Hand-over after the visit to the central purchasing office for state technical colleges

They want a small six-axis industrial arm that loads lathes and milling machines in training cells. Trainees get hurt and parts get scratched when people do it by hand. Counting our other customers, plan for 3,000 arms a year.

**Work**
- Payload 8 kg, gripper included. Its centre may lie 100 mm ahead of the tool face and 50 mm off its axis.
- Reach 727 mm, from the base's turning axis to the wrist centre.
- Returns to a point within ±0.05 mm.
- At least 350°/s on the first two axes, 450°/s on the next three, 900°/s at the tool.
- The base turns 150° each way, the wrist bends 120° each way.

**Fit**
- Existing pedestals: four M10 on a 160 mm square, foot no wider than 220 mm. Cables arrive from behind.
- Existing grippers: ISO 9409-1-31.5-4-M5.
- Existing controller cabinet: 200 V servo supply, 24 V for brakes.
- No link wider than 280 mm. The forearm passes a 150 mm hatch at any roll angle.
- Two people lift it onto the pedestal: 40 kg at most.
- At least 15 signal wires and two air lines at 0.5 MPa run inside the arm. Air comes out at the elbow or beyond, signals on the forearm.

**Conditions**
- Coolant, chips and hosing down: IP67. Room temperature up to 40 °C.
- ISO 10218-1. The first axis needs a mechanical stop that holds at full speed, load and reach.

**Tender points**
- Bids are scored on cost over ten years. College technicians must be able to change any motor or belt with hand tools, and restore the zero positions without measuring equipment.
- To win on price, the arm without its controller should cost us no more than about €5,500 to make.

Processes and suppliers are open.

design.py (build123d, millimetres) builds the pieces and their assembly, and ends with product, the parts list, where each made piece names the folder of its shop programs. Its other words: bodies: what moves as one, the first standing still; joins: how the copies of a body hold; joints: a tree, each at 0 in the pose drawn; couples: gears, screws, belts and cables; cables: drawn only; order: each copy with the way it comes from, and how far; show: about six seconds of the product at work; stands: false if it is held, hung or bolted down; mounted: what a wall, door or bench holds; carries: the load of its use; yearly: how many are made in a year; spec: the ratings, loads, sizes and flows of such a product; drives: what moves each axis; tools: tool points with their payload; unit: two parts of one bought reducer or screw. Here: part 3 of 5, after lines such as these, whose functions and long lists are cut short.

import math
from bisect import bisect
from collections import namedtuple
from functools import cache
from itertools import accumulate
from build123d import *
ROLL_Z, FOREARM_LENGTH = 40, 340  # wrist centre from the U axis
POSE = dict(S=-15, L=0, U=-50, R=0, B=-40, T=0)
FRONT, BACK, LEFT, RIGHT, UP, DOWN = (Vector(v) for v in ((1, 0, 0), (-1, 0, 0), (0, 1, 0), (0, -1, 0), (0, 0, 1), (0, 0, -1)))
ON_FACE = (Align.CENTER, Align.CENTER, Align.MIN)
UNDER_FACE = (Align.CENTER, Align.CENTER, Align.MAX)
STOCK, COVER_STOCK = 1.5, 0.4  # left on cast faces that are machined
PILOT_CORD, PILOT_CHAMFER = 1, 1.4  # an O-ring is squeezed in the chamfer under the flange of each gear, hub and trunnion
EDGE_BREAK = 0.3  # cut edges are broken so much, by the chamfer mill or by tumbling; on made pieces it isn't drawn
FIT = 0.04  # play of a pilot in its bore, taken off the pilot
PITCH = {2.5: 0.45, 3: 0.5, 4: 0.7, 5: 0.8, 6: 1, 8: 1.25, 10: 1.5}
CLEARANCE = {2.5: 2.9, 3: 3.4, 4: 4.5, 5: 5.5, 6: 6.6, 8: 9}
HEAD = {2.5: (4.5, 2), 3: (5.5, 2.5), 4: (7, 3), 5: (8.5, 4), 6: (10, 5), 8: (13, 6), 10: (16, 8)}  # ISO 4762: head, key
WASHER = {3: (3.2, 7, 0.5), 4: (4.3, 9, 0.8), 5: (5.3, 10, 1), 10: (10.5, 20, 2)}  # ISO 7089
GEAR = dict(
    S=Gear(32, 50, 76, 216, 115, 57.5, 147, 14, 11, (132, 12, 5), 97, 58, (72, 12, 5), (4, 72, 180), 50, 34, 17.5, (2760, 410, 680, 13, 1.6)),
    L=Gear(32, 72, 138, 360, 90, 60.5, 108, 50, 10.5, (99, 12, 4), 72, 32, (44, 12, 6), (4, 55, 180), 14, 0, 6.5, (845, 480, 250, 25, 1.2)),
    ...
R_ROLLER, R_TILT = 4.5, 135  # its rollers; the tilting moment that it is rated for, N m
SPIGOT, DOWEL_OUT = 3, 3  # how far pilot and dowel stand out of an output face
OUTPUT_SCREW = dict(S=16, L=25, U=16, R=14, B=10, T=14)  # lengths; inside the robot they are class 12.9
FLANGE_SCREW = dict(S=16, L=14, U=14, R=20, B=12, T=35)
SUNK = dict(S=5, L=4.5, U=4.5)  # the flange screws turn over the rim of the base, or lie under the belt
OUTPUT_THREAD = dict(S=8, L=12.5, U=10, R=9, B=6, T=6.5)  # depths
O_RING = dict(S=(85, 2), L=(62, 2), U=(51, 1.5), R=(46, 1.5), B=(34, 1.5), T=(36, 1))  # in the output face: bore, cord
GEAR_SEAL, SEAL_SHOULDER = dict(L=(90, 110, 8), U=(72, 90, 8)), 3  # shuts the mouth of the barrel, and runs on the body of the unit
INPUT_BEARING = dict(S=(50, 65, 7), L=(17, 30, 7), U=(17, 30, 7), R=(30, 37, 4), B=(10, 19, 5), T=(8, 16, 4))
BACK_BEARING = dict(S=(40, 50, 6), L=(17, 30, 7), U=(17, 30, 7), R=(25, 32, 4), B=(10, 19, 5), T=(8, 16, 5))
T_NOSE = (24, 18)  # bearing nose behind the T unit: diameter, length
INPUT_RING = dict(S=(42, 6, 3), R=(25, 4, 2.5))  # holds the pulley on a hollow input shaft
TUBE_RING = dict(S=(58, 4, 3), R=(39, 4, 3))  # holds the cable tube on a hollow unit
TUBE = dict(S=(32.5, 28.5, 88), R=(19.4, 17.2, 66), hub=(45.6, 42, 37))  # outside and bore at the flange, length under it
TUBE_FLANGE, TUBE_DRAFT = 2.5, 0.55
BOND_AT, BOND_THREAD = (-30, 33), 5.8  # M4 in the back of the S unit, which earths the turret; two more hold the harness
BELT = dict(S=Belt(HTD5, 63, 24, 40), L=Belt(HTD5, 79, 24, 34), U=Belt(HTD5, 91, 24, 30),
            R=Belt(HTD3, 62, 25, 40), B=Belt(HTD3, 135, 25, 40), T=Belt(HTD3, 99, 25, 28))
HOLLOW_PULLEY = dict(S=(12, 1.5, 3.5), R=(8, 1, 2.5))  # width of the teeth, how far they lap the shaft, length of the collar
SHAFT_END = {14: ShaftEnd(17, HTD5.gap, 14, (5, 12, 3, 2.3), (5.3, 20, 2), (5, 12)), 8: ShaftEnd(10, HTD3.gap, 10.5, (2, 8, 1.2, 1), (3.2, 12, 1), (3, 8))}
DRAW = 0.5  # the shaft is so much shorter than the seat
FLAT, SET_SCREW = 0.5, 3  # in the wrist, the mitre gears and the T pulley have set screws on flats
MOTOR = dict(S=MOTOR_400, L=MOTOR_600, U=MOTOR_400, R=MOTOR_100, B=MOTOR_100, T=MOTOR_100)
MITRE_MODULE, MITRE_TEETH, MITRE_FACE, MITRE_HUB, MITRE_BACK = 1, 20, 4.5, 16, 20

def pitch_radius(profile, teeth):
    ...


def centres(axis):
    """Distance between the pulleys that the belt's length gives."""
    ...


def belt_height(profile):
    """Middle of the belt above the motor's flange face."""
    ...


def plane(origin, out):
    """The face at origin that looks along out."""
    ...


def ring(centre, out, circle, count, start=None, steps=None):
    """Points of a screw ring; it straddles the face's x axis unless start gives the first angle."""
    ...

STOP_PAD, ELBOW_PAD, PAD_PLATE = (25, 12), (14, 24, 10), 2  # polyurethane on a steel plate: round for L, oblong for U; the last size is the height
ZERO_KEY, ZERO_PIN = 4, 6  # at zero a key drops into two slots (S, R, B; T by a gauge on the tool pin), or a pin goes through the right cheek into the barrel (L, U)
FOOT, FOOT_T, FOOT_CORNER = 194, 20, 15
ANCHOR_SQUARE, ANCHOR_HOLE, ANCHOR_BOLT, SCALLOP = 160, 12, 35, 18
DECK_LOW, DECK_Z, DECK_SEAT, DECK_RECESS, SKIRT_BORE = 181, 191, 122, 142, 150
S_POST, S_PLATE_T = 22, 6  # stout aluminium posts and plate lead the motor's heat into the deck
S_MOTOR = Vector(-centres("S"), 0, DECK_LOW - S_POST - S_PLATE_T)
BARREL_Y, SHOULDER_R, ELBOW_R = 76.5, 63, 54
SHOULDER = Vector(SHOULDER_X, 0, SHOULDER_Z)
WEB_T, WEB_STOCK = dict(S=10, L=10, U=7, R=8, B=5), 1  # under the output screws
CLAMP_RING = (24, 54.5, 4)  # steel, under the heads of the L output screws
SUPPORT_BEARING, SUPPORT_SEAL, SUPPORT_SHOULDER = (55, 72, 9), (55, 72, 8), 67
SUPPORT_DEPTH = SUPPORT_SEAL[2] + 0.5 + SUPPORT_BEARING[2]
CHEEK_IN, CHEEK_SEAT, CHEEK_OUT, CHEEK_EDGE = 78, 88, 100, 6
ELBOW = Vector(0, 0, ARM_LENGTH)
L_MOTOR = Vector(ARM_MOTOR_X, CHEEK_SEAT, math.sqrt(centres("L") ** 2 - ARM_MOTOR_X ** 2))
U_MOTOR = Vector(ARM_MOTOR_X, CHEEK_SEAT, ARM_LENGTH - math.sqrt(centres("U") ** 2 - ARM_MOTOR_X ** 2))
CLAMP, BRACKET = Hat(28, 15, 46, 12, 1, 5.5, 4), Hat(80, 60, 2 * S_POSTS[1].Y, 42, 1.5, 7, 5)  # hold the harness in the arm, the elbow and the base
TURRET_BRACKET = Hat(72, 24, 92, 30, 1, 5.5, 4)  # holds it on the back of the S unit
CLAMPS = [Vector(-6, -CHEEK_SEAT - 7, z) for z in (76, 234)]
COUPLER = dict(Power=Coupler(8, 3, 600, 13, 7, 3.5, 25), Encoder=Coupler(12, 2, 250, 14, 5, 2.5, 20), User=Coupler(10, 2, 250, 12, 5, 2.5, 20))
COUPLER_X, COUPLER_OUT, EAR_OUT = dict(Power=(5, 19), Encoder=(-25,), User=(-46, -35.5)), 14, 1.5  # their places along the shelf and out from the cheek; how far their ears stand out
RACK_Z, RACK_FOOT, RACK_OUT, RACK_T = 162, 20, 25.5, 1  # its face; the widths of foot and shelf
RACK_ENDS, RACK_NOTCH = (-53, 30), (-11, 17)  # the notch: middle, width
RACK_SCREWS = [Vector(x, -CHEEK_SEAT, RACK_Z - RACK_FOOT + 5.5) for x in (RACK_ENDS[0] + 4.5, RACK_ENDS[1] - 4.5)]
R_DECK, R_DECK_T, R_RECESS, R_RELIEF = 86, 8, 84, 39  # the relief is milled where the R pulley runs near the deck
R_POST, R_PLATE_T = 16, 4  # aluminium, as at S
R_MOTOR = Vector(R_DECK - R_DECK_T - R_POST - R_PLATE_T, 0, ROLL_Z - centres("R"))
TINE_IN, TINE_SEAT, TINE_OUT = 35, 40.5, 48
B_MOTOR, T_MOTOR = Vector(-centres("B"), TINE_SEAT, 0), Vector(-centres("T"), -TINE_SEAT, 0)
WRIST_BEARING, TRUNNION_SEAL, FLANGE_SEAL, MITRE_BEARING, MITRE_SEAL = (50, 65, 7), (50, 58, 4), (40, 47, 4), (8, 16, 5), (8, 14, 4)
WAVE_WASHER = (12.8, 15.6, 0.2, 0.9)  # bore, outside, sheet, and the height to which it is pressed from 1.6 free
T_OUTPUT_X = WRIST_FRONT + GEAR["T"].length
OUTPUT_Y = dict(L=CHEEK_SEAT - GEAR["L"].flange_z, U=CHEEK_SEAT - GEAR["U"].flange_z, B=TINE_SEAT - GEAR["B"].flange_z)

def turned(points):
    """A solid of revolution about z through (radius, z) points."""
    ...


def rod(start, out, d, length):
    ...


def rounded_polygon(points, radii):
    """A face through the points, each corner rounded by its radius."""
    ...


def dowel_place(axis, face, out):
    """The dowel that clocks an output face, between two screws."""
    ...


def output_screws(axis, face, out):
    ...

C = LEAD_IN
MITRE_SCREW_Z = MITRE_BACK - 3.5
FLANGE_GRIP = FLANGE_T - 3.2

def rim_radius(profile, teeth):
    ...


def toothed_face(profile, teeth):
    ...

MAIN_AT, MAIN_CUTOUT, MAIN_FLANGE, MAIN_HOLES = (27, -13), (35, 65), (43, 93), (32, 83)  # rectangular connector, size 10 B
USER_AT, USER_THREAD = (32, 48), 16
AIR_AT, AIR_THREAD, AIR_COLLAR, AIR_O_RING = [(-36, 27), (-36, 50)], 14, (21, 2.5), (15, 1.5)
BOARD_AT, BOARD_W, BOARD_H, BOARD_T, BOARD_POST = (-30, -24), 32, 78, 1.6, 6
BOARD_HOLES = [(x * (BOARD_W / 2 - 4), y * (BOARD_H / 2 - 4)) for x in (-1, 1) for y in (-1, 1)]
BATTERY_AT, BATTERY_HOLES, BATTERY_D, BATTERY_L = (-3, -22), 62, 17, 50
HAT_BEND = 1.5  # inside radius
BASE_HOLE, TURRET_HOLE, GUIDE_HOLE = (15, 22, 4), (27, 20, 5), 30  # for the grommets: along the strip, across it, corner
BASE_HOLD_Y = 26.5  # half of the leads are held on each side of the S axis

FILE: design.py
def hat_piece(hat, holes=None):
    half, end, t = hat.width / 2, hat.span / 2 + hat.foot, hat.t
    side = [(end, 0), (half, 0), (half, hat.height), (-half, hat.height), (-half, 0), (-end, 0), (-end, t), (-half - t, t), (-half - t, hat.height + t), (half + t, hat.height + t), (half + t, t), (end, t)]
    inner, outer = HAT_BEND, HAT_BEND + t
    with BuildPart() as part:
        with BuildSketch(Plane.XZ):
            add(rounded_polygon(side[::-1], (0, outer, inner, inner, outer, 0, 0, inner, outer, outer, inner, 0)[::-1]))
        extrude(amount=hat.strip / 2, both=True)
        with GridLocations(hat.span, 1, 2, 1):
            Hole(CLEARANCE[hat.m] / 2)
        if holes:
            extrude(Pos(0, 0, hat.height) * holes, t, dir=UP, mode=Mode.SUBTRACT)
    return part.part


def make_harness_clamp():
    return hat_piece(CLAMP)


def harness_bracket_holes():
    with BuildSketch() as holes:
        Circle(GUIDE_HOLE / 2)
        with GridLocations(2 * BASE_HOLD_Y, 1, 2, 1):
            RectangleRounded(*BASE_HOLE)
    return holes.sketch


def make_harness_bracket():
    """Hangs under the S gear. It holds the leads before their loops, and only guides them on the axis."""
    return hat_piece(BRACKET, harness_bracket_holes())


def turret_bracket_hole():
    with BuildSketch() as hole:
        RectangleRounded(*TURRET_HOLE)
    return hole.sketch


def make_turret_bracket():
    """Bridges the S cable tube, and parts the twist of S from that of L."""
    return hat_piece(TURRET_BRACKET, turret_bracket_hole())


def coupler_rack_flat(foot, shelf):
    """The strip with its holes; foot and shelf: y of its two long edges. The harness passes in a notch that runs through the bend."""
    middle, length = sum(RACK_ENDS) / 2, RACK_ENDS[1] - RACK_ENDS[0]
    with BuildSketch() as flat:
        with Locations((middle, (foot + shelf) / 2)):
            RectangleRounded(length, shelf - foot, 4)
        with Locations(*[(p.X, foot + p.Z - RACK_Z + RACK_FOOT) for p in RACK_SCREWS]):
            Circle(CLEARANCE[4] / 2, mode=Mode.SUBTRACT)
        with Locations((RACK_NOTCH[0], foot + RACK_FOOT - 8)):
            RectangleRounded(RACK_NOTCH[1], 2 * RACK_OUT, 3, align=(Align.CENTER, Align.MIN), mode=Mode.SUBTRACT)
        for name, places in COUPLER_X.items():
            with Locations(*[(x, shelf - RACK_OUT + COUPLER_OUT) for x in places]):
                Rectangle(COUPLER[name].thick + 0.3, COUPLER[name].wide + 2 * EAR_OUT + 0.3, mode=Mode.SUBTRACT)
    return flat.sketch


def make_coupler_rack():
    """A bent strip: its foot lies on z = 0, and y = 0 is the face that the couplers sit on."""
    flat, bend = coupler_rack_flat(-RACK_FOOT, RACK_OUT), HAT_BEND + RACK_T
    side = [(-RACK_FOOT, 0), (0, 0), (0, RACK_OUT), (-RACK_T, RACK_OUT), (-RACK_T, RACK_T), (-RACK_FOOT, RACK_T)]
    with BuildPart() as shelf:
        with BuildSketch(Plane.YZ):
            add(rounded_polygon(side, (0, bend, 0, 0, HAT_BEND, 0)))
        extrude(amount=2 * RACK_FOOT + 20, both=True)
        add(extrude(flat, bend, dir=UP, mode=Mode.PRIVATE) + extrude(Plane.XZ * flat, bend, dir=RIGHT, mode=Mode.PRIVATE), mode=Mode.INTERSECT)
    return shelf.part


def make_encoder_board():
    with BuildPart() as board:
        with BuildSketch():
            Rectangle(BOARD_W, BOARD_H)
            with Locations(*BOARD_HOLES):
                Circle(1.6, mode=Mode.SUBTRACT)
        extrude(amount=BOARD_T)
    return board.part


# ---------------------------------------------------------------- bought: strain wave units, without their teeth

def gear_inside(axis):
    """Height of the output bearing, pitch radius of the teeth, where they begin and end, and the seal's size."""
    gear = GEAR[axis]
    end = gear.length - dict(S=7, R=6).get(axis, 1.5)
    return OUTPUT_THREAD[axis] + 2, gear.size * 1.27, end - 0.35 * gear.size, end, 1.5 if gear.size < 20 else 2.5


def wave_bearing_size(axis):
    _, teeth, begin, end, _ = gear_inside(axis)
    return 2 * teeth - 1.5 - 0.45 * GEAR[axis].size, 2 * teeth - 1.5, end - begin - 1.3


def input_bearing_z(axis):
    return gear_inside(axis)[0] + 0.7 - INPUT_BEARING[axis][2]


def pulley_shoulder(axis):
    return GEAR[axis].flange_z + SHAFT_END[GEAR[axis].shaft].shoulder


def back_bearing_z(axis):
    """In the back of a hollow unit, at the end of T's nose, or in a boss right under the pulley."""
    gear, width = GEAR[axis], BACK_BEARING[axis][2]
    if gear.bore:
        return gear_inside(axis)[3] + 0.5
    return (gear.length + T_NOSE[1] if axis == "T" else pulley_shoulder(axis) - 1.5) - width


def make_key(shaft):
    """DIN 6885 A, in its seat; z = 0 is the shaft's shoulder."""
    end = SHAFT_END[shaft]
    width, length, deep, _ = end.key
    with BuildPart() as key:
        with BuildSketch(Plane.YZ.offset(shaft / 2 - deep)):
            with Locations((0, (end.seat - DRAW) / 2)):
                SlotOverall(length, width, rotation=90)
        extrude(amount=width)
    return key.part


def shaft_end(shaft, shoulder):
    """Outline of a pulley's seat, from the shoulder to the axis."""
    end, r = SHAFT_END[shaft], (shaft - 0.01) / 2
    top = shoulder + end.seat - DRAW
    return [((end.journal - 0.01) / 2, shoulder), (r, shoulder), (r, top - 0.3), (r - 0.3, top), (0, top)]


def end_thread(shaft, shoulder):
    """Mouth, size and depth of the thread in a shaft's end."""
    end = SHAFT_END[shaft]
    return UP * (shoulder + end.seat - DRAW), *end.screw


def shaft_end_cuts(shaft, shoulder):
    mouth, m, depth = end_thread(shaft, shoulder)
    return [Pos(0, 0, shoulder) * make_key(shaft), rod(mouth, DOWN, m, depth)]


def unit_bearing(size, z, play=0.08):
    """A ball bearing inside a bought unit: both rings and the balls as one."""
    bore, outside, width = size
    middle, ball = (bore + outside) / 4, min((outside - bore) / 4, 0.8 * width)
    with BuildPart() as bearing:
        with BuildSketch(Plane.XZ):
            with Locations(((bore + play + outside) / 4, z + width / 2)):
                Rectangle((outside - bore - play) / 2, width)
            with Locations((middle, z + width / 2)):
                Rectangle(0.6 * ball, width, mode=Mode.SUBTRACT)
                Circle(ball / 2)
        revolve(axis=Axis.Z)
    return bearing.part


def gear_rollers_outline(axis, grow):
    bearing, *_, seal = gear_inside(axis)
    r, z, half = GEAR[axis].output / 2, (bearing + seal + 1) / 2, (R_ROLLER / math.sqrt(2) if axis == "R" else 0.22 * (bearing - seal)) + grow
    return [(r - half, z), (r, z - half), (r + half, z), (r, z + half)]

def make_gear_housing(axis):
    """Circular spline, outer race and input cover."""
    gear, (bearing, teeth, begin, end, seal) = GEAR[axis], gear_inside(axis)
    (journal, outside, width), low = BACK_BEARING[axis], back_bearing_z(axis)
    r, lip, seat, bore = (gear.body - FIT) / 2, gear.output / 2 + 0.2, outside / 2, journal / 2 + 0.05
    front, lead, step = max(r, lip + seal + 1.5), C * (3 if axis in GEAR_SEAL else 1), bearing + (0.3 if gear.bore else -0.3)
    flange = [(front, gear.flange_z), (gear.flange / 2, gear.flange_z), (gear.flange / 2, gear.flange_z + gear.flange_t)]
    if gear.bore:
        back = [(r, gear.flange_z + gear.flange_t), (r, gear.length - C), (r - C, gear.length), (gear.bore / 2 + EDGE_BREAK, gear.length), (gear.bore / 2, gear.length - EDGE_BREAK),
                (gear.bore / 2, low + width), (seat, low + width), (seat, low)]
    elif axis == "T":
        nose = (T_NOSE[0] - FIT) / 2
        back = [(nose, gear.length), (nose, low + width - C), (nose - C, low + width), (seat, low + width), (seat, low), (seat - 1.5, low), (seat - 1.5, end + 0.5)]
    else:
        hub, floor = BELT[axis].profile.hub / 2 + 1.5, pulley_shoulder(axis) - 0.5
        back = [(hub, gear.length), (hub, floor), (bore, floor), (bore, low + width), (seat, low + width), (seat, low), (seat + 2, low), (seat + 2, end + 0.5)]
    with BuildPart() as housing:
        add(turned([(lip + seal, 1), (front - lead, 1), (front, 1 + 2 * lead), *flange, *back, (teeth + 0.1, end + 0.5), (teeth + 0.1, begin), (teeth + 0.8, begin - 1),
                    (teeth + 0.8, step), (lip, step), (lip, 1 + seal), (lip + seal, 1 + seal)]))
        add(turned(gear_rollers_outline(axis, 0)), mode=Mode.SUBTRACT)
        with Locations(*ring(UP * gear.flange_z, UP, *gear.flange_ring[:2])):
            Cylinder(CLEARANCE[gear.flange_ring[2]] / 2, gear.flange_t, align=ON_FACE, mode=Mode.SUBTRACT)
        if axis in SUNK:
            with Locations(*ring(UP * (gear.flange_z + SUNK[axis] if gear.bore else gear.length), UP, *gear.flange_ring[:2])):
                Cylinder(HEAD[gear.flange_ring[2]][0] / 2 + 0.3, SUNK[axis], align=UNDER_FACE, mode=Mode.SUBTRACT)
        if gear.bore:
            with Locations(*ring(UP * gear.length, UP, *TUBE_RING[axis][:2])):
                Cylinder(TUBE_RING[axis][2] / 2, TUBE_THREAD, align=UNDER_FACE, mode=Mode.SUBTRACT)
        if axis == "S":
            add([rod(point, DOWN, 4, BOND_THREAD) for point in S_BACK_THREADS], mode=Mode.SUBTRACT)
    return housing.part


TUBE_THREAD, INPUT_THREAD = 4.5, 6.5
S_BACK_THREADS = [Vector(*point, GEAR["S"].length) for point in (BOND_AT, (-TURRET_BRACKET.span / 2, 0), (TURRET_BRACKET.span / 2, 0))]


def face_groove(d, cord):
    """Outline of the groove that squeezes an O-ring by a fifth."""
    return [(d / 2 - 0.2 * cord, 0), (d / 2 - 0.2 * cord, 0.78 * cord), (d / 2 + 1.2 * cord, 0.78 * cord), (d / 2 + 1.2 * cord, 0)]


def make_gear_output(axis):
    """Inner race and cup-shaped flexspline."""
    gear, (bearing, teeth, _, end, _) = GEAR[axis], gear_inside(axis)
    r, pilot, bore = gear.output / 2, (gear.spigot - FIT) / 2, gear.shaft / 2 + 0.05 if gear.bore else 0
    with BuildPart() as output:
        add(turned([(bore, -SPIGOT), (pilot - C, -SPIGOT), (pilot, C - SPIGOT), (pilot, 0), (r, 0), (r, bearing), (teeth - 1, bearing), (teeth, bearing + 1), (teeth, end),
                    (teeth - 0.7, end), (teeth - 0.7, bearing + 1.3), (teeth - 1.3, bearing + 0.7), (bore, bearing + 0.7)]))
        add(turned(gear_rollers_outline(axis, 0.05)), mode=Mode.SUBTRACT)
        add(rod(UP * input_bearing_z(axis), UP, INPUT_BEARING[axis][1], INPUT_BEARING[axis][2] + 0.1), mode=Mode.SUBTRACT)
        with Locations(*output_screws(axis, Vector(), UP)):
            Cylinder(gear.output_ring[2] / 2, OUTPUT_THREAD[axis], align=ON_FACE, mode=Mode.SUBTRACT)
        with Locations(*dowel_place(axis, Vector(), UP)):
            Cylinder((gear.dowel[0] - 0.02) / 2, DOWEL_OUT, align=UNDER_FACE)
        add(turned(face_groove(*O_RING[axis])), mode=Mode.SUBTRACT)
    return output.part


def make_wave_generator(axis):
    gear, (_, _, begin, end, _) = GEAR[axis], gear_inside(axis)
    r, neck, cam = (INPUT_BEARING[axis][0] - 0.01) / 2, (BACK_BEARING[axis][0] - 0.01) / 2, wave_bearing_size(axis)[0] / 2
    low, top = (-gear.reach, back_bearing_z(axis) + BACK_BEARING[axis][2] - 0.3) if gear.bore else (input_bearing_z(axis) + 0.3, gear.length + gear.reach)
    foot, rim = [(gear.bore / 2, low), (r - 0.3, low), (r, low + 0.3)], [(cam, begin + 1), (cam, end - 0.3)]
    with BuildPart() as shaft:
        if axis in "LUB":  # the cam is dished round the back bearing
            web, dish = back_bearing_z(axis) - 0.5, cam - gear.size / 8
            add(turned([*foot, (r, web - gear.size / 10), (cam - 1, web - gear.size / 10), *rim, (dish, end - 0.3), (dish, web), (r, web), *shaft_end(gear.shaft, pulley_shoulder(axis))]))
            add(shaft_end_cuts(gear.shaft, pulley_shoulder(axis)), mode=Mode.SUBTRACT)
        else:
            add(turned([*foot, (r, begin + 1), *rim, (neck, end - 0.3), (neck, top - 0.3), (neck - 0.3, top), (gear.bore / 2, top)]))
        if gear.bore:
            with Locations(*ring(UP * low, UP, *INPUT_RING[axis][:2])):
                Cylinder(INPUT_RING[axis][2] / 2, INPUT_THREAD, align=ON_FACE, mode=Mode.SUBTRACT)
        if axis == "T":
            with Locations((gear.shaft / 2 - FLAT, 0, top)):
                Box(2, gear.shaft, 11, align=(Align.MIN, Align.CENTER, Align.MAX), mode=Mode.SUBTRACT)
    return shaft.part


def make_wave_bearing(axis):
    """The thin ball bearing between the oval cam and the flexspline."""
    return unit_bearing(wave_bearing_size(axis), gear_inside(axis)[2] + 1, play=0)


def make_gear_input_bearing(axis):
    return unit_bearing(INPUT_BEARING[axis], input_bearing_z(axis))


def make_gear_back_bearing(axis):
    return unit_bearing(BACK_BEARING[axis], back_bearing_z(axis))


def make_gear_rollers(axis):
    return turned(gear_rollers_outline(axis, 0))


def make_gear_seal(axis):
    seal = gear_inside(axis)[4]
    return lip_seal(GEAR[axis].output, GEAR[axis].output + 0.4 + 2 * seal, seal, 1, squeeze=0.2, grip=0)


# ---------------------------------------------------------------- bought: servomotors

MOTOR_FLANGE = 8


def stator_room(motor):
    return motor.square / 2 - motor.wall, -motor.frame + 4, -motor.shield


def rotor_bearing_size(motor):
    return {14: (17, 30, 4), 8: (10, 19, 4)}[motor.shaft]


def rotor_bearing_levels(motor):
    return -motor.shield, -motor.frame


def make_motor_bearing(motor):
    return unit_bearing(rotor_bearing_size(motor), 0)


def make_motor_frame(motor):
    radius, low, top = stator_room(motor)
    with BuildPart() as frame:
        with BuildSketch():
            RectangleRounded(motor.square, motor.square, motor.square / 12)
        extrude(amount=-MOTOR_FLANGE)
        with BuildSketch(Plane.XY.offset(-MOTOR_FLANGE)) as body:
            Rectangle(motor.square, motor.square)
            chamfer(body.vertices(), motor.square / 5)
        extrude(amount=MOTOR_FLANGE - motor.frame)
        Cylinder((motor.pilot - FIT) / 2, motor.pilot_h, align=ON_FACE)
        with Locations((0, 0, top)):
            Cylinder(radius, top - low, align=UNDER_FACE, mode=Mode.SUBTRACT)
        Hole(SHAFT_END[motor.shaft].journal / 2 + 0.05)
        add([rod(UP * z, UP, *rotor_bearing_size(motor)[1:]) for z in rotor_bearing_levels(motor)], mode=Mode.SUBTRACT)
        with PolarLocations(motor.circle / 2, 4, start_angle=45):
            Cylinder(motor.thread / 2, MOTOR_FLANGE, align=UNDER_FACE, mode=Mode.SUBTRACT)
    return frame.part


def make_motor_stator(motor):
    radius, low, top = stator_room(motor)
    bore, back, front = 0.55 * radius, low + motor.overhang, top - motor.overhang
    return turned([(bore + 1.5, low + 1), (radius - 2, low + 1), (radius - 2, back), (radius, back), (radius, front), (radius - 2, front), (radius - 2, top - 1),
                   (bore + 1.5, top - 1), (bore + 1.5, front), (bore, front), (bore, back), (bore + 1.5, back)])


def make_motor_rotor(motor):
    """Shaft with magnets, brake disc and encoder disc."""
    radius, low, top = stator_room(motor)
    journal, shoulder, *_ = SHAFT_END[motor.shaft]
    r, magnets, disc, end = (journal - 0.01) / 2, 0.55 * radius - 0.4, -motor.frame - 3, -motor.frame - motor.brake - 3
    back, front = low + motor.overhang, top - motor.overhang
    with BuildPart() as rotor:
        add(turned([(0, end - 1), (0.2 * motor.square, end - 1), (0.2 * motor.square, end), (r, end), (r, disc - 2), (radius - 3, disc - 2), (radius - 3, disc), (r, disc), (r, back), (magnets, back),
                    (magnets, front), (r, front), *shaft_end(motor.shaft, shoulder)]))
        add(shaft_end_cuts(motor.shaft, shoulder), mode=Mode.SUBTRACT)
    return rotor.part


def make_motor_brake(motor):
    with BuildPart() as brake:
        with BuildSketch(Plane.XY.offset(-motor.frame)) as body:
            Rectangle(motor.square - 1, motor.square - 1)
            chamfer(body.vertices(), motor.square / 5)
        extrude(amount=-motor.brake)
        Hole(SHAFT_END[motor.shaft].journal / 2 + 0.3)
        with Locations((0, 0, -motor.frame - 4)):  # the disc turns in here, between the spring plate and the end shield
            Cylinder(stator_room(motor)[0] - 2, 2.4, mode=Mode.SUBTRACT)
    return brake.part


def plug_place(motor, k):
    """Middle of the power and brake plug (0) or the encoder plug (1)."""
    return Vector((motor.square - motor.plug - 1) / 2, (k - 0.5) * (motor.plug + 1), -motor.frame - motor.brake - motor.encoder + 8)


def make_motor_encoder(motor):
    top = -motor.frame - motor.brake
    with BuildPart() as cap:
        with Locations((0, 0, top)):
            Cylinder(0.45 * motor.square, motor.encoder, align=UNDER_FACE)
            Cylinder(0.2 * motor.square + 1, 5, align=UNDER_FACE, mode=Mode.SUBTRACT)
        with Locations((plug_place(motor, 0).X - motor.plug / 2, 0, top - 6)):  # the flat that carries the sockets
            Box(motor.square, motor.square, motor.encoder, align=(Align.MIN, Align.CENTER, Align.MAX), mode=Mode.SUBTRACT)
    return cap.part


PLUG_L = 14


def make_motor_plugs(motor):
    with BuildPart() as plugs:
        with Locations(plug_place(motor, 0), plug_place(motor, 1)):
            Box(motor.plug, motor.plug, PLUG_L)
        chamfer(plugs.faces().group_by(Axis.X)[-1].edges().filter_by(Axis.Z), 1.5)
    return plugs.part


# ---------------------------------------------------------------- bought: belts, pulleys, mitre gears

def make_pulley(profile, teeth, bore, flanged=False, keyed=True):
    """Its hub is on z = 0. Only the motor's pulley has flanges, so that the belt slides on over the other."""
    rim, face, end = rim_radius(profile, teeth), profile.hub_l + profile.flange_t, SHAFT_END[bore]
    length, outline = face + profile.face + profile.flange_t, Pos(0, 0, face) * toothed_face(profile, teeth)
    with BuildPart() as pulley:
        extrude(outline, length - face, dir=UP)
        Cylinder(profile.hub / 2, face, align=ON_FACE)
        if flanged:
            with Locations((0, 0, profile.hub_l), (0, 0, face + profile.face)):
                Cylinder(rim + 2.5, profile.flange_t, align=ON_FACE)
        Hole(bore / 2)
        if keyed:
            Box(bore / 2 + end.key[3], end.key[0] + 0.02, length, align=(Align.MIN, Align.CENTER, Align.MIN), mode=Mode.SUBTRACT)
            add(rod(UP * end.seat, UP, end.washer[1] + 1, length), mode=Mode.SUBTRACT)
        else:
            add(rod(UP * profile.hub_l / 2, FRONT, SET_SCREW, profile.hub), mode=Mode.SUBTRACT)
    return pulley.part


def make_hub_screw(m, bore, hub, z):
    """The set screw that bears on a shaft's flat."""
    with BuildPart() as screw:
        add(rod((bore / 2 - FLAT, 0, z), FRONT, m, (hub - bore) / 2))
        with BuildSketch(Plane.YZ.offset(hub / 2)):
            with Locations((0, z)):
                RegularPolygon(m / 4, 6, major_radius=False)
        extrude(amount=-2.5, mode=Mode.SUBTRACT)
    return screw.part


def make_belt(axis):
    """The driven pulley is at the origin, the motor's along x."""
    belt, span = BELT[axis], centres(axis)
    profile = belt.profile
    big, small = pitch_radius(profile, belt.driven), pitch_radius(profile, belt.motor)
    lean = math.asin((big - small) / span)
    wrap, run, length = big * (math.pi / 2 + lean), span * math.cos(lean), belt.teeth * profile.pitch

    def point(s, h):
        """s along the pitch line from behind the driven pulley, h outside it."""
        s %= length
        if s > length / 2:
            x, y = point(length - s, h)
            return x, -y
        if s < wrap:
            return -(big + h) * math.cos(s / big), (big + h) * math.sin(s / big)
        if s < wrap + run:
            return (big + h) * math.sin(lean) + (s - wrap) * math.cos(lean), (big + h) * math.cos(lean) - (s - wrap) * math.sin(lean)
        return span + (small + h) * math.cos((length / 2 - s) / small), (small + h) * math.sin((length / 2 - s) / small)
    half = [(0.5 * profile.groove, 0), (0.46 * profile.groove, 0.45 * profile.tooth), (0.33 * profile.groove, 0.8 * profile.tooth), (0.12 * profile.groove, profile.tooth)]
    tooth = [(-u, h) for u, h in half] + half[::-1]
    a, b, c, d, e, f = (point(s, profile.back) for s in (-wrap, 0, wrap, wrap + run, length / 2, -wrap - run))
    with BuildPart() as part:
        with BuildSketch():
            with BuildLine():
                ThreePointArc(a, b, c)
                Line(c, d)
                ThreePointArc(d, e, f)
                Line(f, a)
            make_face()
            Polygon(*[point(k * profile.pitch + u, 0.03 - profile.land - h) for k in range(belt.teeth) for u, h in tooth][::-1], align=None, mode=Mode.SUBTRACT)
        extrude(amount=profile.width / 2, both=True)
    return part.part


def make_mitre_gear():
    """Straight bevel gear, 45 degrees; the cone's apex is at the origin."""
    cone, press, bore = MITRE_MODULE * MITRE_TEETH / math.sqrt(2), math.radians(20), MITRE_BEARING[0] / 2
    inner, root = 1 - MITRE_FACE / cone, -1.25 * MITRE_MODULE

    def on_cone(h, across=0, k=1):
        return k * (cone + h) / math.sqrt(2), k * across, k * (cone - h) / math.sqrt(2)

    def half_thickness(h):
        angle = math.acos(min(cone * math.cos(press) / (cone + h), 1))
        return (cone + h) * ((math.pi * MITRE_MODULE / 4 - 0.05) / cone + math.tan(press) - press - math.tan(angle) + angle)
    flank = [(h * MITRE_MODULE, half_thickness(h * MITRE_MODULE)) for h in (-1.4, -0.6, 0, 0.5, 0.95)]
    tooth = Solid.make_loft([Wire.make_polygon([on_cone(h, w, k) for h, w in flank + [(h, -w) for h, w in flank[::-1]]]) for k in (inner, 1)], ruled=True)
    toe, heel, back = on_cone(root, k=inner)[::2], on_cone(root)[::2], on_cone(root - 0.6)[::2]
    with BuildPart() as gear:
        add(turned([(bore, toe[1] + 0.6), (toe[0] - 0.6, toe[1] + 0.6), toe, heel, back, (MITRE_HUB / 2, back[1]), (MITRE_HUB / 2, MITRE_BACK), (bore, MITRE_BACK)]))
        with PolarLocations(0, MITRE_TEETH):
            add(tooth)
        add(rod(UP * MITRE_SCREW_Z, FRONT, SET_SCREW, MITRE_HUB), mode=Mode.SUBTRACT)
    return gear.part


# ---------------------------------------------------------------- bought: bearings, seals, fasteners, fittings

def bearing_ring(size, outer):
    """One ring of a ball bearing; the balls are drawn with the outer one."""
    bore, outside, width = size
    middle, ball = (bore + outside) / 4, (outside - bore) / 4
    r, lip = (outside / 2, middle + 0.3 * ball) if outer else (bore / 2, middle - 0.3 * ball)
    edge = math.copysign(0.3, lip - r)
    with BuildPart() as part:
        add(turned([(lip, 0), (r + edge, 0), (r, 0.3), (r, width - 0.3), (r + edge, width), (lip, width)]))
        with Locations((0, 0, width / 2)):
            Torus(middle, ball / 2 + 0.02 * (not outer), mode=Mode.ADD if outer else Mode.SUBTRACT)
    return part.part


def lip_seal(bore, outside, width, z=0, squeeze=0.1, grip=0.25):
    """Drawn free: the lip stands into the shaft by squeeze of the section, and the rubber coat is grip larger than its seat."""
    r, h = bore / 2, (outside + grip - bore) / 2
    return turned([(r + a * h, z + b * width) for a, b in ((0.2, 0), (0.93, 0), (1, 0.1), (1, 1), (0.72, 1), (0.72, 0.3), (0.35, 0.3), (0.35, 0.9), (0.2, 0.95), (-squeeze, 0.72), (0.2, 0.3))])


def o_ring(bore, cord):
    with BuildPart() as part:
        Torus((bore + cord) / 2, cord / 2)
    return part.part


def sleeve(bore, outside, length):
    return turned([(bore / 2, 0), (outside / 2, 0), (outside / 2, length), (bore / 2, length)])


def pad_layer(outline, low, top, hole):
    with BuildPart() as layer:
        with BuildSketch(Plane.XY.offset(low)):
            add(outline)
            Circle(hole / 2, mode=Mode.SUBTRACT)
        extrude(amount=top - low)
    return layer.part


def make_stop_pad(plate=False):
    """The steel plate is bonded on; the screw's head bears on it."""
    outline = Circle(STOP_PAD[0] / 2)
    return pad_layer(outline, 0, PAD_PLATE, CLEARANCE[5]) if plate else pad_layer(outline, PAD_PLATE, STOP_PAD[1], 11)


def make_elbow_pad(plate=False):
    outline = RectangleRounded(*ELBOW_PAD[:2], 2)
    return pad_layer(outline, 0, PAD_PLATE, CLEARANCE[4]) if plate else pad_layer(outline, PAD_PLATE, ELBOW_PAD[2], 8)


def make_wave_washer():
    """Three waves, at its working height."""
    bore, outside, sheet, height = WAVE_WASHER
    wave, turns = (height - sheet) / 2, [math.radians(10 * k) for k in range(36)]
    rims = [Edge.make_spline([(d / 2 * math.cos(a), d / 2 * math.sin(a), wave + wave * math.cos(3 * a)) for a in turns], periodic=True) for d in (bore, outside)]
    with BuildPart() as washer:
        extrude(Face.make_surface_from_curves(*rims), sheet, dir=UP)
    return washer.part


def make_zero_plug():
    """Shuts the zero pin's hole under the cover."""
    r = ZERO_PIN / 2 + 0.15
    return turned([(0, -8), (r - 0.6, -8), (r, -6), (r, 0), (4, 0), (4, 3), (0, 3)])


def keyed(outline, key, top, depth):
    """A turned fastener with a hexagon socket."""
    with BuildPart() as part:
        add(turned(outline))
        with BuildSketch(Plane.XY.offset(top)):
            RegularPolygon(key / 2, 6, major_radius=False)
        extrude(amount=-depth, mode=Mode.SUBTRACT)
    return part.part


def shank(m, length):
    return [(0, -length), (0.38 * m, -length), (m / 2, 0.12 * m - length), (m / 2, 0)]


@cache
def socket_screw(m, length):
    """ISO 4762."""
    head, key = HEAD[m]
    return keyed(shank(m, length) + [(head / 2, 0), (head / 2, 0.9 * m), (0.45 * head, m), (0, m)], key, m, 0.55 * m)


@cache
def button_screw(m, length):
    """ISO 7380."""
    return keyed(shank(m, length) + [(0.95 * m, 0), (0.95 * m, 0.08 * m), (0.8 * m, 0.3 * m), (0.45 * m, 0.55 * m), (0, 0.55 * m)], {3: 2, 4: 2.5, 5: 3}[m], 0.55 * m, 0.35 * m)


def set_screw(m, length):
    """ISO 4026."""
    return keyed(shank(m, length) + [(0, 0)], m / 2, 0, 0.45 * m)


def hexagon_piece(flats, low, top, outline):
    """A turned fitting with a hexagon from low to top."""
    with BuildPart() as part:
        with BuildSketch(Plane.XY.offset(low)):
            RegularPolygon(flats / 2, 6, major_radius=False)
        extrude(amount=top - low)
        add(turned(outline))
    return part.part


def hollowed(shape, *bores):
    """shape less bores of (diameter, from, to)."""
    with BuildPart() as part:
        add(shape)
        add([rod(UP * low, UP, d, top - low) for d, low, top in bores], mode=Mode.SUBTRACT)
    return part.part


STANDOFF = {"S": (5, 14, S_POST, 8, 10), "R": (3, 10, R_POST, 6, 8), "Board": (3, 5.5, BOARD_POST, 3, 5)}  # thread, flats, length, stud, tapped depth


def standoff(m, flats, length, stud, depth):
    return hollowed(hexagon_piece(flats, 0, length, shank(m, stud) + [(0, 0)]), (m, length - depth, length))


def nut(d, flats, height=3):
    return hollowed(hexagon_piece(flats, 0, height, [(0, 0), (d / 2, 0), (d / 2, height), (0, height)]), (d, 0, height))


EYE_COLLAR, EYE_OUTSIDE, EYE_WIRE, EYE_SHANK = 17, 29, 6.5, 10


def make_eye_bolt():
    with BuildPart() as bolt:
        add(turned(shank(6, EYE_SHANK) + [(EYE_COLLAR / 2, 0), (EYE_COLLAR / 2, 2.5), (2, 6), (0, 6)]))
        with Locations(Location((0, 0, EYE_OUTSIDE / 2 + 1), (0, 90, 0))):
            Torus((EYE_OUTSIDE - EYE_WIRE) / 2, EYE_WIRE / 2)
    return bolt.part


USER_BACK, AIR_BACK, OUTLET_BACK = 14, 18, 14  # how far each reaches behind its seat


def make_user_socket():
    """Round socket with its screw cap on."""
    return hollowed(turned([(0, -USER_BACK), (6.5, -USER_BACK), (6.5, -8), (USER_THREAD / 2, -8), (USER_THREAD / 2, 0), (12, 0), (12, 2.5), (10, 2.5), (10, 4), (11.5, 4), (11.5, 13), (10, 15), (0, 15)]), (5, 14, 15))


def make_air_inlet():
    """Bulkhead union, Rc 1/4 outside, push-in for 4 mm tube inside; an O-ring lies in the face of its collar."""
    collar = [*face_groove(*AIR_O_RING), (AIR_COLLAR[0] / 2, 0), (AIR_COLLAR[0] / 2, AIR_COLLAR[1]), (0, AIR_COLLAR[1])]
    body = hexagon_piece(17, AIR_COLLAR[1], 12, [(0, -AIR_BACK), (5, -AIR_BACK), (5, -9), (AIR_THREAD / 2, -9), (AIR_THREAD / 2, 0), *collar])
    return hollowed(body, (11.4, 2, 12), (3, -AIR_BACK, 2), (4, -AIR_BACK, 6 - AIR_BACK))


def make_air_outlet():
    """Bulkhead union, M5 outside, push-in for 4 mm tube inside."""
    body = hexagon_piece(14, 0, 8, [(0, -OUTLET_BACK), (4, -OUTLET_BACK), (4, -9), (5, -9), (5, 0), (5, 10), (0, 10)])
    return hollowed(body, (5, 4, 10), (2.5, -OUTLET_BACK, 4), (4, -OUTLET_BACK, 6 - OUTLET_BACK))


MAIN_BACK, MAIN_FLANGE_T = 11, 4


def make_main_connector():
    """Bulkhead housing with two locking pegs and a pin insert."""
    with BuildPart() as connector:
        with BuildSketch():
            RectangleRounded(*MAIN_FLANGE, 4)
            with GridLocations(*MAIN_HOLES, 2, 2):
                Circle(CLEARANCE[4] / 2, mode=Mode.SUBTRACT)
        extrude(amount=MAIN_FLANGE_T)
        with BuildSketch():
            RectangleRounded(MAIN_FLANGE[0], MAIN_CUTOUT[1] + 8, 4)
        extrude(amount=28)
        with BuildSketch(Plane.XY.offset(28)):
            RectangleRounded(*MAIN_CUTOUT, 2)
        extrude(amount=-14, mode=Mode.SUBTRACT)
        with Locations((0, 0, 14)):
            with GridLocations(5, 3.6, 5, 15):
                Cylinder(0.8, 10, align=ON_FACE)
        with Locations((0, 0, 18)):
            Cylinder(3, MAIN_FLANGE[0] + 8, rotation=(0, 90, 0))
        Box(MAIN_CUTOUT[0] - 2, MAIN_CUTOUT[1] - 2, MAIN_BACK, align=UNDER_FACE)
    return connector.part


def make_battery_cell():
    with BuildPart() as cell:
        with Locations((0, 0, BATTERY_D / 2 + 2)):
            Cylinder(BATTERY_D / 2, BATTERY_L, rotation=(90, 0, 0))
    return cell.part


def make_battery_holder():
    with BuildPart() as holder:
        with BuildSketch():
            RectangleRounded(BATTERY_D + 2, BATTERY_HOLES + 8, 3)
            with GridLocations(1, BATTERY_HOLES, 1, 2):
                Circle(CLEARANCE[3] / 2, mode=Mode.SUBTRACT)
        extrude(amount=2)
        Box(BATTERY_D + 2, BATTERY_L + 3, BATTERY_D / 2 + 4, align=ON_FACE)
        add(make_battery_cell(), mode=Mode.SUBTRACT)
    return holder.part


# ---------------------------------------------------------------- bought: what holds the harness

# A lead has no jacket: its fine-stranded ETFE cores (600 V) lie loose and greased in an open braid, and so bear 360 degrees of twist a metre each way.
POWER_D, ENCODER_D, USER_D, AIR_D, EARTH_D = dict(S=5, L=5, U=5, R=4, B=4, T=4), 4, 5, 4, 2.8
BUNDLE_W, BUNDLE_H, BUNDLE_ROW, BUNDLE_Y = 21, 14, 4.5, -99.75  # three rows of leads, two above the arm's motors; their middle in the right cheek
SQUEEZE = 0.5  # of the rubber in its clamp or hole; its bores are drawn as the leads stretch them
# the leads that pass the R gear lie in a ring: diameter, y, z
ROLL_RING = 4.7
ROLL_LEADS = {lead: (d, ROLL_RING * math.cos(math.radians(216 - 72 * k)), ROLL_RING * math.sin(math.radians(216 - 72 * k)))
              for k, (lead, d) in enumerate(((("B", 0), POWER_D["B"]), (("B", 1), ENCODER_D), (("T", 1), ENCODER_D), ("user", USER_D), (("T", 0), POWER_D["T"])))}
LUG_T, LUG_L, LUG_BARREL, TOOTHED_WASHER = 0.8, 12, 3.8, (4.3, 8, 0.5)
HALF_BUNDLE, GUIDE_BORE = (9, 16), 25  # in the base: two rows of leads on each side; the whole bundle turns freely in the guide
# In the elbow the forearm's leads lie side by side in a loose coil, which opens and closes as R turns.
COIL_START, COIL_R, COIL_PITCH, COIL_QUARTERS, COIL_STEP = Vector(-71, 5, 52), 24, 35, 6, 5
COIL_ORDER = ("user", ("T", 0), ("B", 0), ("T", 1), ("B", 1))


def harness_sleeve(rows, floor, middle):
    """Fills a clamp round the bundle, whose middle is given; z = 0 is the clamp's seat."""
    with BuildPart() as part:
        with BuildSketch(Plane.XZ):
            with Locations((0, floor)):
                RectangleRounded(CLAMP.width + SQUEEZE, CLAMP.height + SQUEEZE - floor, 2, align=(Align.CENTER, Align.MIN))
            with Locations((0, middle)):
                RectangleRounded(BUNDLE_W, BUNDLE_H - (3 - rows) * BUNDLE_ROW, 1.5, mode=Mode.SUBTRACT)
        extrude(amount=CLAMP.strip / 2, both=True)
    return part.part


def make_arm_sleeve(rows):
    return harness_sleeve(rows, CLAMPS[0].Y + CHEEK_SEAT + STOCK, CLAMPS[0].Y - BUNDLE_Y + (3 - rows) * BUNDLE_ROW / 2)


def make_elbow_sleeve():
    return harness_sleeve(2, 0, CLAMP.height / 2)


def grommet(hole, bore, sheet):
    """Its groove lies in a bracket's hole, from z = 0 up."""
    with BuildPart() as part:
        with BuildSketch(Plane.XY.offset(-3), Plane.XY.offset(sheet)):
            add(hole)
            offset(amount=2)
        extrude(amount=3)
        with BuildSketch():
            add(hole)
            offset(amount=SQUEEZE)
        extrude(amount=sheet)
        extrude(bore, 10, both=True, mode=Mode.SUBTRACT)
    return part.part


def make_base_grommet():
    return grommet(RectangleRounded(*BASE_HOLE), RectangleRounded(*HALF_BUNDLE, 1.5), BRACKET.t)


def make_guide_grommet():
    return grommet(Circle(GUIDE_HOLE / 2), Circle(GUIDE_BORE / 2), BRACKET.t)


def make_turret_grommet():
    return grommet(RectangleRounded(*TURRET_HOLE), RectangleRounded(BUNDLE_W, BUNDLE_H, 1.5), TURRET_BRACKET.t)


def make_forearm_grommet():
    """A plug in the mouth of the R cable tube, with a hole for each lead."""
    r = (TUBE["R"][1] + SQUEEZE) / 2
    with BuildPart() as grommet:
        add(turned([(0, -6), (r - 0.6, -6), (r, -5), (r, TUBE_FLANGE), (r + 3, TUBE_FLANGE), (r + 3, TUBE_FLANGE + 2), (0, TUBE_FLANGE + 2)]))
        for d, y, z in ROLL_LEADS.values():
            with Locations((y, z)):
                Hole(d / 2)
    return grommet.part


def make_coupler(name):
    """The plug's two ears snap under the shelf at z = 0. The socket above it passes hub and R pulley, so that belt, gear or forearm can come off. Both are drawn as one"""
    size = COUPLER[name]
    side, low, out, catch = size.wide / 2, -size.length / 2, size.wide / 2 + EAR_OUT, -RACK_T - 0.05
    with BuildPart() as coupler:
        Box(size.thick, size.wide, size.length)
        Box(size.thick, 2 * out + 3, 1.2, align=ON_FACE)
        with Locations((size.thick / 2, 0, 2)):
            Box(size.latch, 4, -low - 3, align=(Align.MIN, Align.CENTER, Align.MIN))
        with BuildSketch(Plane.YZ):
            Polygon((side, low), (out, low + 2), (out, catch - 3), (out + 0.65, catch), (out, catch), (out, -0.3), (out - 0.7, -0.3), (out - 0.7, low + 2.5), (side, low + 2.5), align=None)
            mirror(about=Plane.YZ)
        extrude(amount=size.thick / 2 - 0.5, both=True)
    return coupler.part


def make_earth_lug():
    """Crimp ring terminal for M4; the wire leaves along x."""
    with BuildPart() as lug:
        with BuildSketch():
            Circle(4)
            Rectangle(LUG_L - 4, LUG_BARREL - 0.5, align=(Align.MIN, Align.CENTER))
            Circle(WASHER[4][0] / 2, mode=Mode.SUBTRACT)
        extrude(amount=LUG_T)
        add(rod((LUG_L, 0, LUG_BARREL / 2), BACK, LUG_BARREL, 5))
        add(rod((LUG_L, 0, LUG_BARREL / 2), BACK, 2.3, 4), mode=Mode.SUBTRACT)
    return lug.part


# ---------------------------------------------------------------- where everything sits

BENCH = ANCHOR_BOLT - FOOT_T - WASHER[10][2]  # the anchor bolts reach so far into it
FRAME = {"base": Pos(0, 0, BENCH) * Rot(0, 0, -90)}
FRAME["turret"] = FRAME["base"] * Rot(0, 0, POSE["S"])
FRAME["lower arm"] = FRAME["turret"] * Pos(SHOULDER) * Rot(0, POSE["L"], 0)
FRAME["elbow"] = FRAME["lower arm"] * Pos(ELBOW) * Rot(0, -POSE["U"], 0)
FRAME["forearm"] = FRAME["elbow"] * Pos(FOREARM_LENGTH, 0, ROLL_Z) * Rot(POSE["R"], 0, 0)
FRAME["wrist"] = FRAME["forearm"] * Rot(0, -POSE["B"], 0)
FRAME["flange"] = FRAME["wrist"] * Rot(POSE["T"], 0, 0)

BLUE, STAINLESS, BLACK = "#1d55cc paint", "stainless steel", "black steel"
PORT_PLUG = {"bought": "ISO4026 M5x5", "finish": BLACK}
PIECES, PLACES, SCREWS, JOINS = {}, {}, {}, []


def on(link, origin=(0, 0, 0), out=UP, x=None):
    """The place at origin of a link whose z looks along out."""
    return FRAME[link] * (Plane(origin, x_dir=x, z_dir=out) if x else plane(origin, out)).location


def way(place, direction=UP):
    return [round(c, 6) + 0.0 for c in (place * Pos(direction)).position - place.position]


def spot(place, point=(0, 0, 0)):
    return [round(c, 3) + 0.0 for c in (place * Pos(Vector(point))).position]


def fit(name, body, places, entry=None):
    """Notes copies of a piece on a body, and gives their names."""
    PIECES.setdefault(name, entry)
    before = len(PLACES.setdefault(name, []))
    PLACES[name] += [(body, place) for place in (places if isinstance(places, list) else [places])]
    return [f"{name}-{k + 1}" for k in range(before, len(PLACES[name]))]


def made(name, body, places, material, finish):
    return fit(name, body, places, {"folder": name.lower().replace(" ", "_"), "material": material, "finish": finish})


def bought(name, body, places, sold_as, material, finish, grams, **more):
    return fit(name, body, places, {"bought": sold_as, "material": material, "finish": finish, "grams": grams, **more})


def thread(male, d, start, end, pitch=None):
    return {"male": male, "d": d, "pitch": pitch or PITCH[d], "from": [round(c, 3) for c in Vector(start)], "to": [round(c, 3) for c in Vector(end)]}


def tapped_holes(points, m, depth):
    return [thread(False, m, p, p + depth) for p in points]


def put(copies, place=None, travel=40, direction=UP):
    """A step of the assembly: the copies come from the side that place looks to."""
    return {"put": copies, "from": way(place, direction), "travel": travel} if place else {"put": copies}


def group(name, steps, place, travel, direction=UP):
    return [{"group": name, "steps": steps}, put([f"@{name}"], place, travel, direction)]


def screwed(body, place, points, m, length, out=UP, travel=None, button=False, outside=False, washer=False, finish=None):
    """The steps that put screws at points of place, their heads toward out."""
    seats, steps = [place * plane(Vector(p), out).location for p in points], []
    if washer:
        steps = [put(fit(f"Washer M{m}", body, seats, {"bought": f"ISO7089 M{m}"}), seats[0], travel or 20)]
        seats = [seat * Pos(0, 0, WASHER[m][2]) for seat in seats]
    name = f"{'Button screw' if button else 'Stainless screw' if outside else 'Screw'} M{m:g}x{length}"
    SCREWS[name] = (button_screw if button else socket_screw, m, length)
    entry = {"bought": f"{'ISO7380' if button else 'ISO4762'} M{m:g}x{length}", "finish": finish or (STAINLESS if outside or button else BLACK)}
    return steps + [put(fit(name, body, seats, entry), seats[0], travel or length + 10)]


def pressed(copies, into):
    JOINS.extend([copy, into, "press"] for copy in copies)
    return copies


# link that carries the housing, link on the output, link with the motor, and the output face
DRIVE = dict(S=("turret", "base", "base", on("base", UP * DECK_Z)),
             L=("lower arm", "turret", "lower arm", on("turret", SHOULDER + LEFT * OUTPUT_Y["L"], LEFT)),
             U=("lower arm", "elbow", "lower arm", on("elbow", LEFT * OUTPUT_Y["U"], LEFT)),
             R=("forearm", "elbow", "elbow", on("elbow", (R_DECK, 0, ROLL_Z), FRONT)),
             B=("forearm", "wrist", "forearm", on("wrist", LEFT * OUTPUT_Y["B"], LEFT)),
             T=("wrist", "flange", "forearm", on("flange", FRONT * T_OUTPUT_X, BACK, DOWN)))
HOUSING_AT = dict(S=on("turret", UP * DECK_Z), L=on("lower arm", LEFT * OUTPUT_Y["L"], LEFT), U=on("lower arm", ELBOW + LEFT * OUTPUT_Y["U"], LEFT),
                  R=on("forearm", FRONT * (R_DECK - FOREARM_LENGTH), FRONT), B=on("forearm", LEFT * OUTPUT_Y["B"], LEFT), T=on("wrist", FRONT * T_OUTPUT_X, BACK))
# the motor's flange face, the way its shaft points, the side of its plugs, and the driven pulley's axis
MOTOR_SEAT = dict(S=(S_MOTOR, UP, FRONT, Vector()), L=(L_MOTOR, LEFT, FRONT, Vector()), U=(U_MOTOR, LEFT, FRONT, ELBOW),
                  R=(R_MOTOR, FRONT, LEFT, UP * ROLL_Z), B=(B_MOTOR, LEFT, BACK, Vector()), T=(T_MOTOR, RIGHT, UP, Vector()))
MOTOR_AT = {axis: on(DRIVE[axis][2], *seat[:3]) for axis, seat in MOTOR_SEAT.items()}


def belt_place(axis):
    """On the driven axis, level with the motor's flange; x toward the motor."""
    motor, out, _, driven = MOTOR_SEAT[axis]
    driven = driven + out * (motor - driven).dot(out)
    return on(DRIVE[axis][2], driven, out, motor - driven)


DRIVEN_AT = {axis: belt_place(axis) * Rot(0, 0, 180) for axis in BELT}
ROTOR_AT = {axis: belt_place(axis) * Pos(centres(axis), 0) * Rot(0, 0, belt.teeth % 2 * 180 / belt.motor) for axis, belt in BELT.items()}
MITRE_SHAFT_AT = DRIVEN_AT["T"] * Pos(0, 0, -TINE_SEAT)
MITRE_PINION_AT = on("wrist", out=FRONT) * Rot(0, 0, 180 / MITRE_TEETH + POSE["B"])
INPUT_AT = {axis: Location(Plane(DRIVE[axis][3].position, x_dir=way(MITRE_PINION_AT if axis == "T" else DRIVEN_AT[axis], FRONT), z_dir=way(DRIVE[axis][3]))) for axis in GEAR}


def bearing_grams(size):
    bore, outside, width = size
    return round(0.0048 * (outside ** 2 - bore ** 2) * width)


def gear_pilot(axis):
    """The pilot of a unit's housing: its diameter, the height of its shoulder, and the way it points."""
    gear = GEAR[axis]
    if axis == "T":
        return T_NOSE[0], gear.length, UP
    return (gear.body, gear.flange_z + gear.flange_t, UP) if gear.bore else (gear.body, gear.flange_z, DOWN)


def pilot_ring(name, body, place, d, z, out):
    """An O-ring is rolled down a pilot to its shoulder."""
    return put(fit(name, body, place * Pos(UP * z + out * 0.4 * PILOT_CORD), {"bought": f"ORING {d}x{PILOT_CORD}"}), place, 65, out)


def earth_lug(body, place):
    """A toothed washer on bare metal, and one lug on it."""
    return [put(bought("Toothed washer M4", body, place, "toothed lock washer DIN 6797 A 4.3, stainless", "stainless steel", STAINLESS, 0.1), place, 12),
            put(bought("Earth lug", body, place * Pos(0, 0, TOOTHED_WASHER[2]), "crimp ring terminal M4, 1.5 to 2.5 mm2, bare", "copper, tinned", "tin", 0.7), place, 12)]


def earth_screw(body, place, length):
    return [*earth_lug(body, place), *screwed(body, place, [UP * (TOOTHED_WASHER[2] + LUG_T)], 4, length, washer=True)]


BOND_LUG = HOUSING_AT["S"] * Pos(*BOND_AT, GEAR["S"].length) * Rot(Z=30)


def end_threads(shaft, shoulder):
    mouth, m, depth = end_thread(shaft, shoulder)
    return tapped_holes([mouth], m, DOWN * depth)

def gear_unit(axis):
    """The steps that take a strain wave unit in hand and give it its O-rings and its cable tube."""
    gear, (carrier, driven, _, face) = GEAR[axis], DRIVE[axis]
    sold_as = f"strain wave reducer, {'hollow' if gear.bore else 'slim'} {'high-torque ' * (axis in 'LURB')}unit {gear.size} with crossed roller bearing, {gear.ratio} to 1, {gear.rated} N m"
    sold_as += f", tilting moment {R_TILT} N m" if axis == "R" else ", body nickel plated and ground for a seal" * (axis in GEAR_SEAL)
    housing, output, shaft, rollers, lip = gear.grams
    tube = {"threads": tapped_holes(ring(UP * gear.length, UP, *TUBE_RING[axis][:2]), TUBE_RING[axis][2], DOWN * TUBE_THREAD)} if gear.bore else {}
    if axis == "S":
        tube["threads"] += tapped_holes(S_BACK_THREADS, 4, DOWN * BOND_THREAD)
    pulley = {"threads": tapped_holes(ring(DOWN * gear.reach, UP, *INPUT_RING[axis][:2]), INPUT_RING[axis][2], UP * INPUT_THREAD)} if gear.bore else {}
    if axis in "LUB":
        pulley = {"threads": end_threads(gear.shaft, pulley_shoulder(axis))}
    steps = [put(bought(f"{axis} gear housing", carrier, HOUSING_AT[axis], sold_as, "alloy steel", "grey steel", housing, **tube)
                 + bought(f"{axis} gear rollers", carrier, HOUSING_AT[axis], sold_as, "bearing steel", "bright steel", rollers)
                 + bought(f"{axis} gear seal", carrier, HOUSING_AT[axis], sold_as, "rubber NBR", "black rubber", lip)
                 + bought(f"{axis} flexspline", driven, face, sold_as, "alloy steel", "bright steel", output,
                          threads=tapped_holes(output_screws(axis, Vector(), UP), gear.output_ring[2], UP * OUTPUT_THREAD[axis]))
                 + bought(f"{axis} gear input bearing", driven, face, sold_as, "bearing steel", "ground steel", bearing_grams(INPUT_BEARING[axis]))
                 + bought(f"{axis} gear back bearing", carrier, HOUSING_AT[axis], sold_as, "bearing steel", "ground steel", bearing_grams(BACK_BEARING[axis]))
                 + bought(f"{axis} wave bearing", f"{axis} input", INPUT_AT[axis], sold_as, "bearing steel", "ground steel", bearing_grams(wave_bearing_size(axis)))
                 + bought(f"{axis} wave generator", f"{axis} input", INPUT_AT[axis], sold_as, "bearing steel", "bright steel", shaft, **pulley)),
             pilot_ring(f"{axis} pilot O-ring", carrier, HOUSING_AT[axis], *gear_pilot(axis)),
             put(fit(f"{axis} O-ring", driven, face * Pos(0, 0, 0.39 * O_RING[axis][1]), {"bought": "ORING {}x{}".format(*O_RING[axis])}), face, 25, DOWN)]
    if gear.bore:
        back = HOUSING_AT[axis] * Pos(0, 0, gear.length)
        steps += [put(made(f"{axis} cable tube", carrier, back, "acetal (POM)", "white plastic"), back, TUBE[axis][2] + 5),
                  *screwed(carrier, back, ring(UP * TUBE_FLANGE, UP, *TUBE_RING[axis][:2]), 3, 6)]
    return steps


MOTOR_COPIES, PULLEY_COPIES, BELT_COPIES = {}, {}, {}


def pulley(axis, role, body, seat, bored, **more):
    profile, teeth = BELT[axis].profile, getattr(BELT[axis], role)
    sold_as = f"timing pulley HTD {profile.pitch}M, {teeth} teeth, {profile.width} mm belt, {'two' if role == 'motor' else 'no'} flanges, bore {MOTOR[axis].shaft} {bored}"
    grams = round(0.0027 * math.pi * (pitch_radius(profile, teeth) - 1) ** 2 * (profile.face + 2))
    copies = bought(f"Pulley {profile.pitch}M {teeth}", body, seat, sold_as, "aluminium 6061", "aluminium", grams, **more)
    PULLEY_COPIES[axis, role] = copies[0]
    return copies


def end_washer(end, body, places):
    return bought(f"End washer M{end.screw[0]}", body, places, "large washer {} x {} x {}".format(*end.washer), "steel", "zinc steel", round(0.0057 * end.washer[1] ** 2 * end.washer[2], 1))


def keyed_pulley_steps(axis, role, body, place):
    """Key, pulley, and the washer and screw that clamp it against the shoulder."""
    shaft = MOTOR[axis].shaft
    end = SHAFT_END[shaft]
    (width, length, deep, _), (m, screw), seat = end.key, end.screw, place * Pos(0, 0, end.shoulder)
    key = bought(f"Key {width}x{length}", body, seat, f"parallel key DIN 6885 A {width} x {width} x {length}", "steel C45", "bright steel", round(0.007 * width ** 2 * length, 1))
    washer = end_washer(end, body, seat * Pos(0, 0, end.seat))
    return [{"put": key, "path": [way(seat, FRONT * (deep + 0.5)), way(seat, UP * 25)]}, put(pulley(axis, role, body, seat, "with keyway"), seat, 25), put(washer, seat, 15),
            *screwed(body, seat, [UP * (end.seat + end.washer[2])], m, screw, button=True)]


def driven_pulley_steps(axis):
    return keyed_pulley_steps(axis, "driven", f"{axis} input", DRIVEN_AT[axis])


def mitre_pulley_step():
    profile, r = BELT["T"].profile, MITRE_BEARING[0] / 2
    seat, z = DRIVEN_AT["T"] * Pos(0, 0, profile.gap), profile.hub_l / 2
    copies = pulley("T", "driven", "mitre shaft", seat, "with set screw", threads=[thread(False, SET_SCREW, (r, 0, z), (profile.hub / 2, 0, z))])
    return put(copies + bought("Pulley 3M 28 set screw", "mitre shaft", seat, PIECES["Pulley 3M 28"]["bought"], "steel 45H", BLACK, 0.2,
                               threads=[thread(True, SET_SCREW, (r - FLAT, 0, z), (profile.hub / 2 - FLAT, 0, z))]), seat, 25)


def hollow_pulley_steps(axis):
    end, (circle, count, m), (width, lap, _) = INPUT_AT[axis] * Pos(0, 0, -GEAR[axis].reach), INPUT_RING[axis], HOLLOW_PULLEY[axis]
    copies = made(f"{axis} gear pulley", f"{axis} input", end, "aluminium 6061-T6", "aluminium")
    PULLEY_COPIES[axis, "driven"] = copies[0]
    return [put(copies, end, 180, DOWN), *screwed(f"{axis} input", end, ring(UP * (lap - width), UP, circle, count), m, 16 if axis == "S" else 12, DOWN)]


def motor_unit(axis, plate, plate_at, thickness):
    """The steps that build a motor with its plate and pulley on the bench."""
    motor, link, place = MOTOR[axis], DRIVE[axis][2], MOTOR_AT[axis]
    name, sold_as = f"Motor {motor.watts} W", f"AC servomotor 200 V {motor.watts} W, {motor.rated} N m, with 24 V spring brake and absolute encoder"
    frame, stator, rotor, brake, encoder, plugs = motor.grams
    copies = (bought(f"{name} stator", link, place, sold_as, "laminated steel and copper", "copper", stator)
              + bought(f"{name} rotor", f"{axis} rotor", ROTOR_AT[axis], sold_as, "steel with magnets", "bright steel", rotor, threads=end_threads(motor.shaft, SHAFT_END[motor.shaft].shoulder))
              + bought(f"{name} frame", link, place, sold_as, "aluminium", "black paint", frame, threads=tapped_holes(ring(Vector(), UP, motor.circle, 4), motor.thread, DOWN * MOTOR_FLANGE))
              + bought(f"{name} bearing", link, [place * Pos(0, 0, z) for z in rotor_bearing_levels(motor)], sold_as, "bearing steel", "ground steel", bearing_grams(rotor_bearing_size(motor)))
              + bought(f"{name} brake", link, place, sold_as, "steel", "dark grey paint", brake)
              + bought(f"{name} encoder", link, place, sold_as, "PBT", "black plastic", encoder)
              + bought(f"{name} plugs", link, place, sold_as, "PBT", "grey plastic", plugs))
    MOTOR_COPIES[axis] = copies[:2]
    metal = ("aluminium 5052-H32", "aluminium") if axis in "SR" else ("mild steel S235", "zinc steel")
    return [put(copies), put(made(plate, link, plate_at, *metal), place, 30), *screwed(link, place, ring(UP * thickness, UP, motor.circle, 4), motor.thread, 6 + 2 * math.ceil(thickness / 2)),
            *keyed_pulley_steps(axis, "motor", f"{axis} rotor", ROTOR_AT[axis])]


def belt_step(axis):
    belt = BELT[axis]
    profile, place = belt.profile, belt_place(axis) * Pos(0, 0, belt_height(belt.profile))
    BELT_COPIES[axis] = bought(f"{axis} belt", DRIVE[axis][2], place, f"timing belt HTD {profile.pitch}M, {profile.width} wide, {belt.teeth * profile.pitch} long, {belt.teeth} teeth",
                               "rubber", "black rubber", round(belt.teeth * profile.pitch ** 2 * profile.width / 1400), flexible=True)
    return {"put": BELT_COPIES[axis], "in_place": "wound"}


def flange_screws(axis):
    gear = GEAR[axis]
    z, out = (gear.flange_z + SUNK.get(axis, 0), DOWN) if gear.bore else (gear.flange_z + gear.flange_t - SUNK.get(axis, 0), UP)
    return screwed(DRIVE[axis][0], HOUSING_AT[axis], ring(UP * z, UP, *gear.flange_ring[:2]), gear.flange_ring[2], FLANGE_SCREW[axis], out)


def output_ring_screws(axis):
    (_, link, _, face), grip, steps = DRIVE[axis], FLANGE_GRIP if axis == "T" else WEB_T[axis], []
    if axis == "L":
        grip += CLAMP_RING[2]
        steps = [put(made("Clamp ring", link, face * Pos(0, 0, -grip), "structural steel S355", "blackened steel"), face, 190, DOWN)]
    return steps + screwed(link, face, output_screws(axis, DOWN * grip, UP), GEAR[axis].output_ring[2], OUTPUT_SCREW[axis], DOWN, 30 if axis == "T" else 190, outside=axis == "T", washer=axis in "UB")


def bearing(name, size, sold_as, grams, place, housing, shaft):
    """housing and shaft: each a body, and the copy if its ring is tight there."""
    rings = [bought(f"{name} {which} ring", body, place, sold_as, "bearing steel", "ground steel", share * grams)[0] for which, body, share in (("outer", housing[0], 0.6), ("inner", shaft[0], 0.4))]
    for copy, (_, seat) in zip(rings, (housing, shaft)):
        if seat:
            pressed([copy], seat)
    return rings


def seal(name, size, grams, body, place, into):
    return pressed(bought(name, body, place, "rotary shaft seal {} x {} x {}, NBR".format(*size), "rubber NBR", "black rubber", grams), into)


def barrel_steps(axis, link, centre, casting):
    """A seal in the left end of a barrel, bearing and seal in the right one; gear and hub slide into them later."""
    left = on(link, centre + LEFT * BARREL_Y, LEFT)
    mouth, sold_as = on(link, centre + RIGHT * BARREL_Y, RIGHT), "thin section bearing {} x {} x {}, radial, 8.8 kN".format(*SUPPORT_BEARING)
    return [put(seal(f"{axis} barrel seal", GEAR_SEAL[axis], round(0.4 * GEAR_SEAL[axis][0]), link, left * Pos(0, 0, -0.3) * Rot(180, 0, 0), casting), left, 20),
            put(bearing("Support bearing", SUPPORT_BEARING, sold_as, 82, mouth * Pos(0, 0, -SUPPORT_DEPTH), (link, casting), ("lower arm", None)), mouth, 25),
            put(seal("Support seal", SUPPORT_SEAL, 22, link, mouth * Pos(0, 0, -0.3) * Rot(180, 0, 0), casting), mouth, 20)]


def pad_steps(name, link, pads):
    """Each pad is screwed on from outside, and can be changed there."""
    size, grams, m, length = (STOP_PAD, (4.7, 7.3), 5, 10) if name == "Stop pad" else (ELBOW_PAD, (2.7, 5), 4, 8)
    sold_as, steps = f"polyurethane buffer {' x '.join(map(str, size))}, 90 Shore A, bonded to a steel plate", []
    for place in (on(link, seat, out, UP.cross(out)) for seat, out in pads):
        layers = bought(name, link, place, sold_as, "TPU", "black plastic", grams[0]) + bought(f"{name} plate", link, place, sold_as, "steel", "zinc steel", grams[1])
        JOINS.append([*layers, "glue"])
        steps += [put(layers, place, 12), *screwed(link, place, [UP * PAD_PLATE], m, length, button=True)]
    return steps
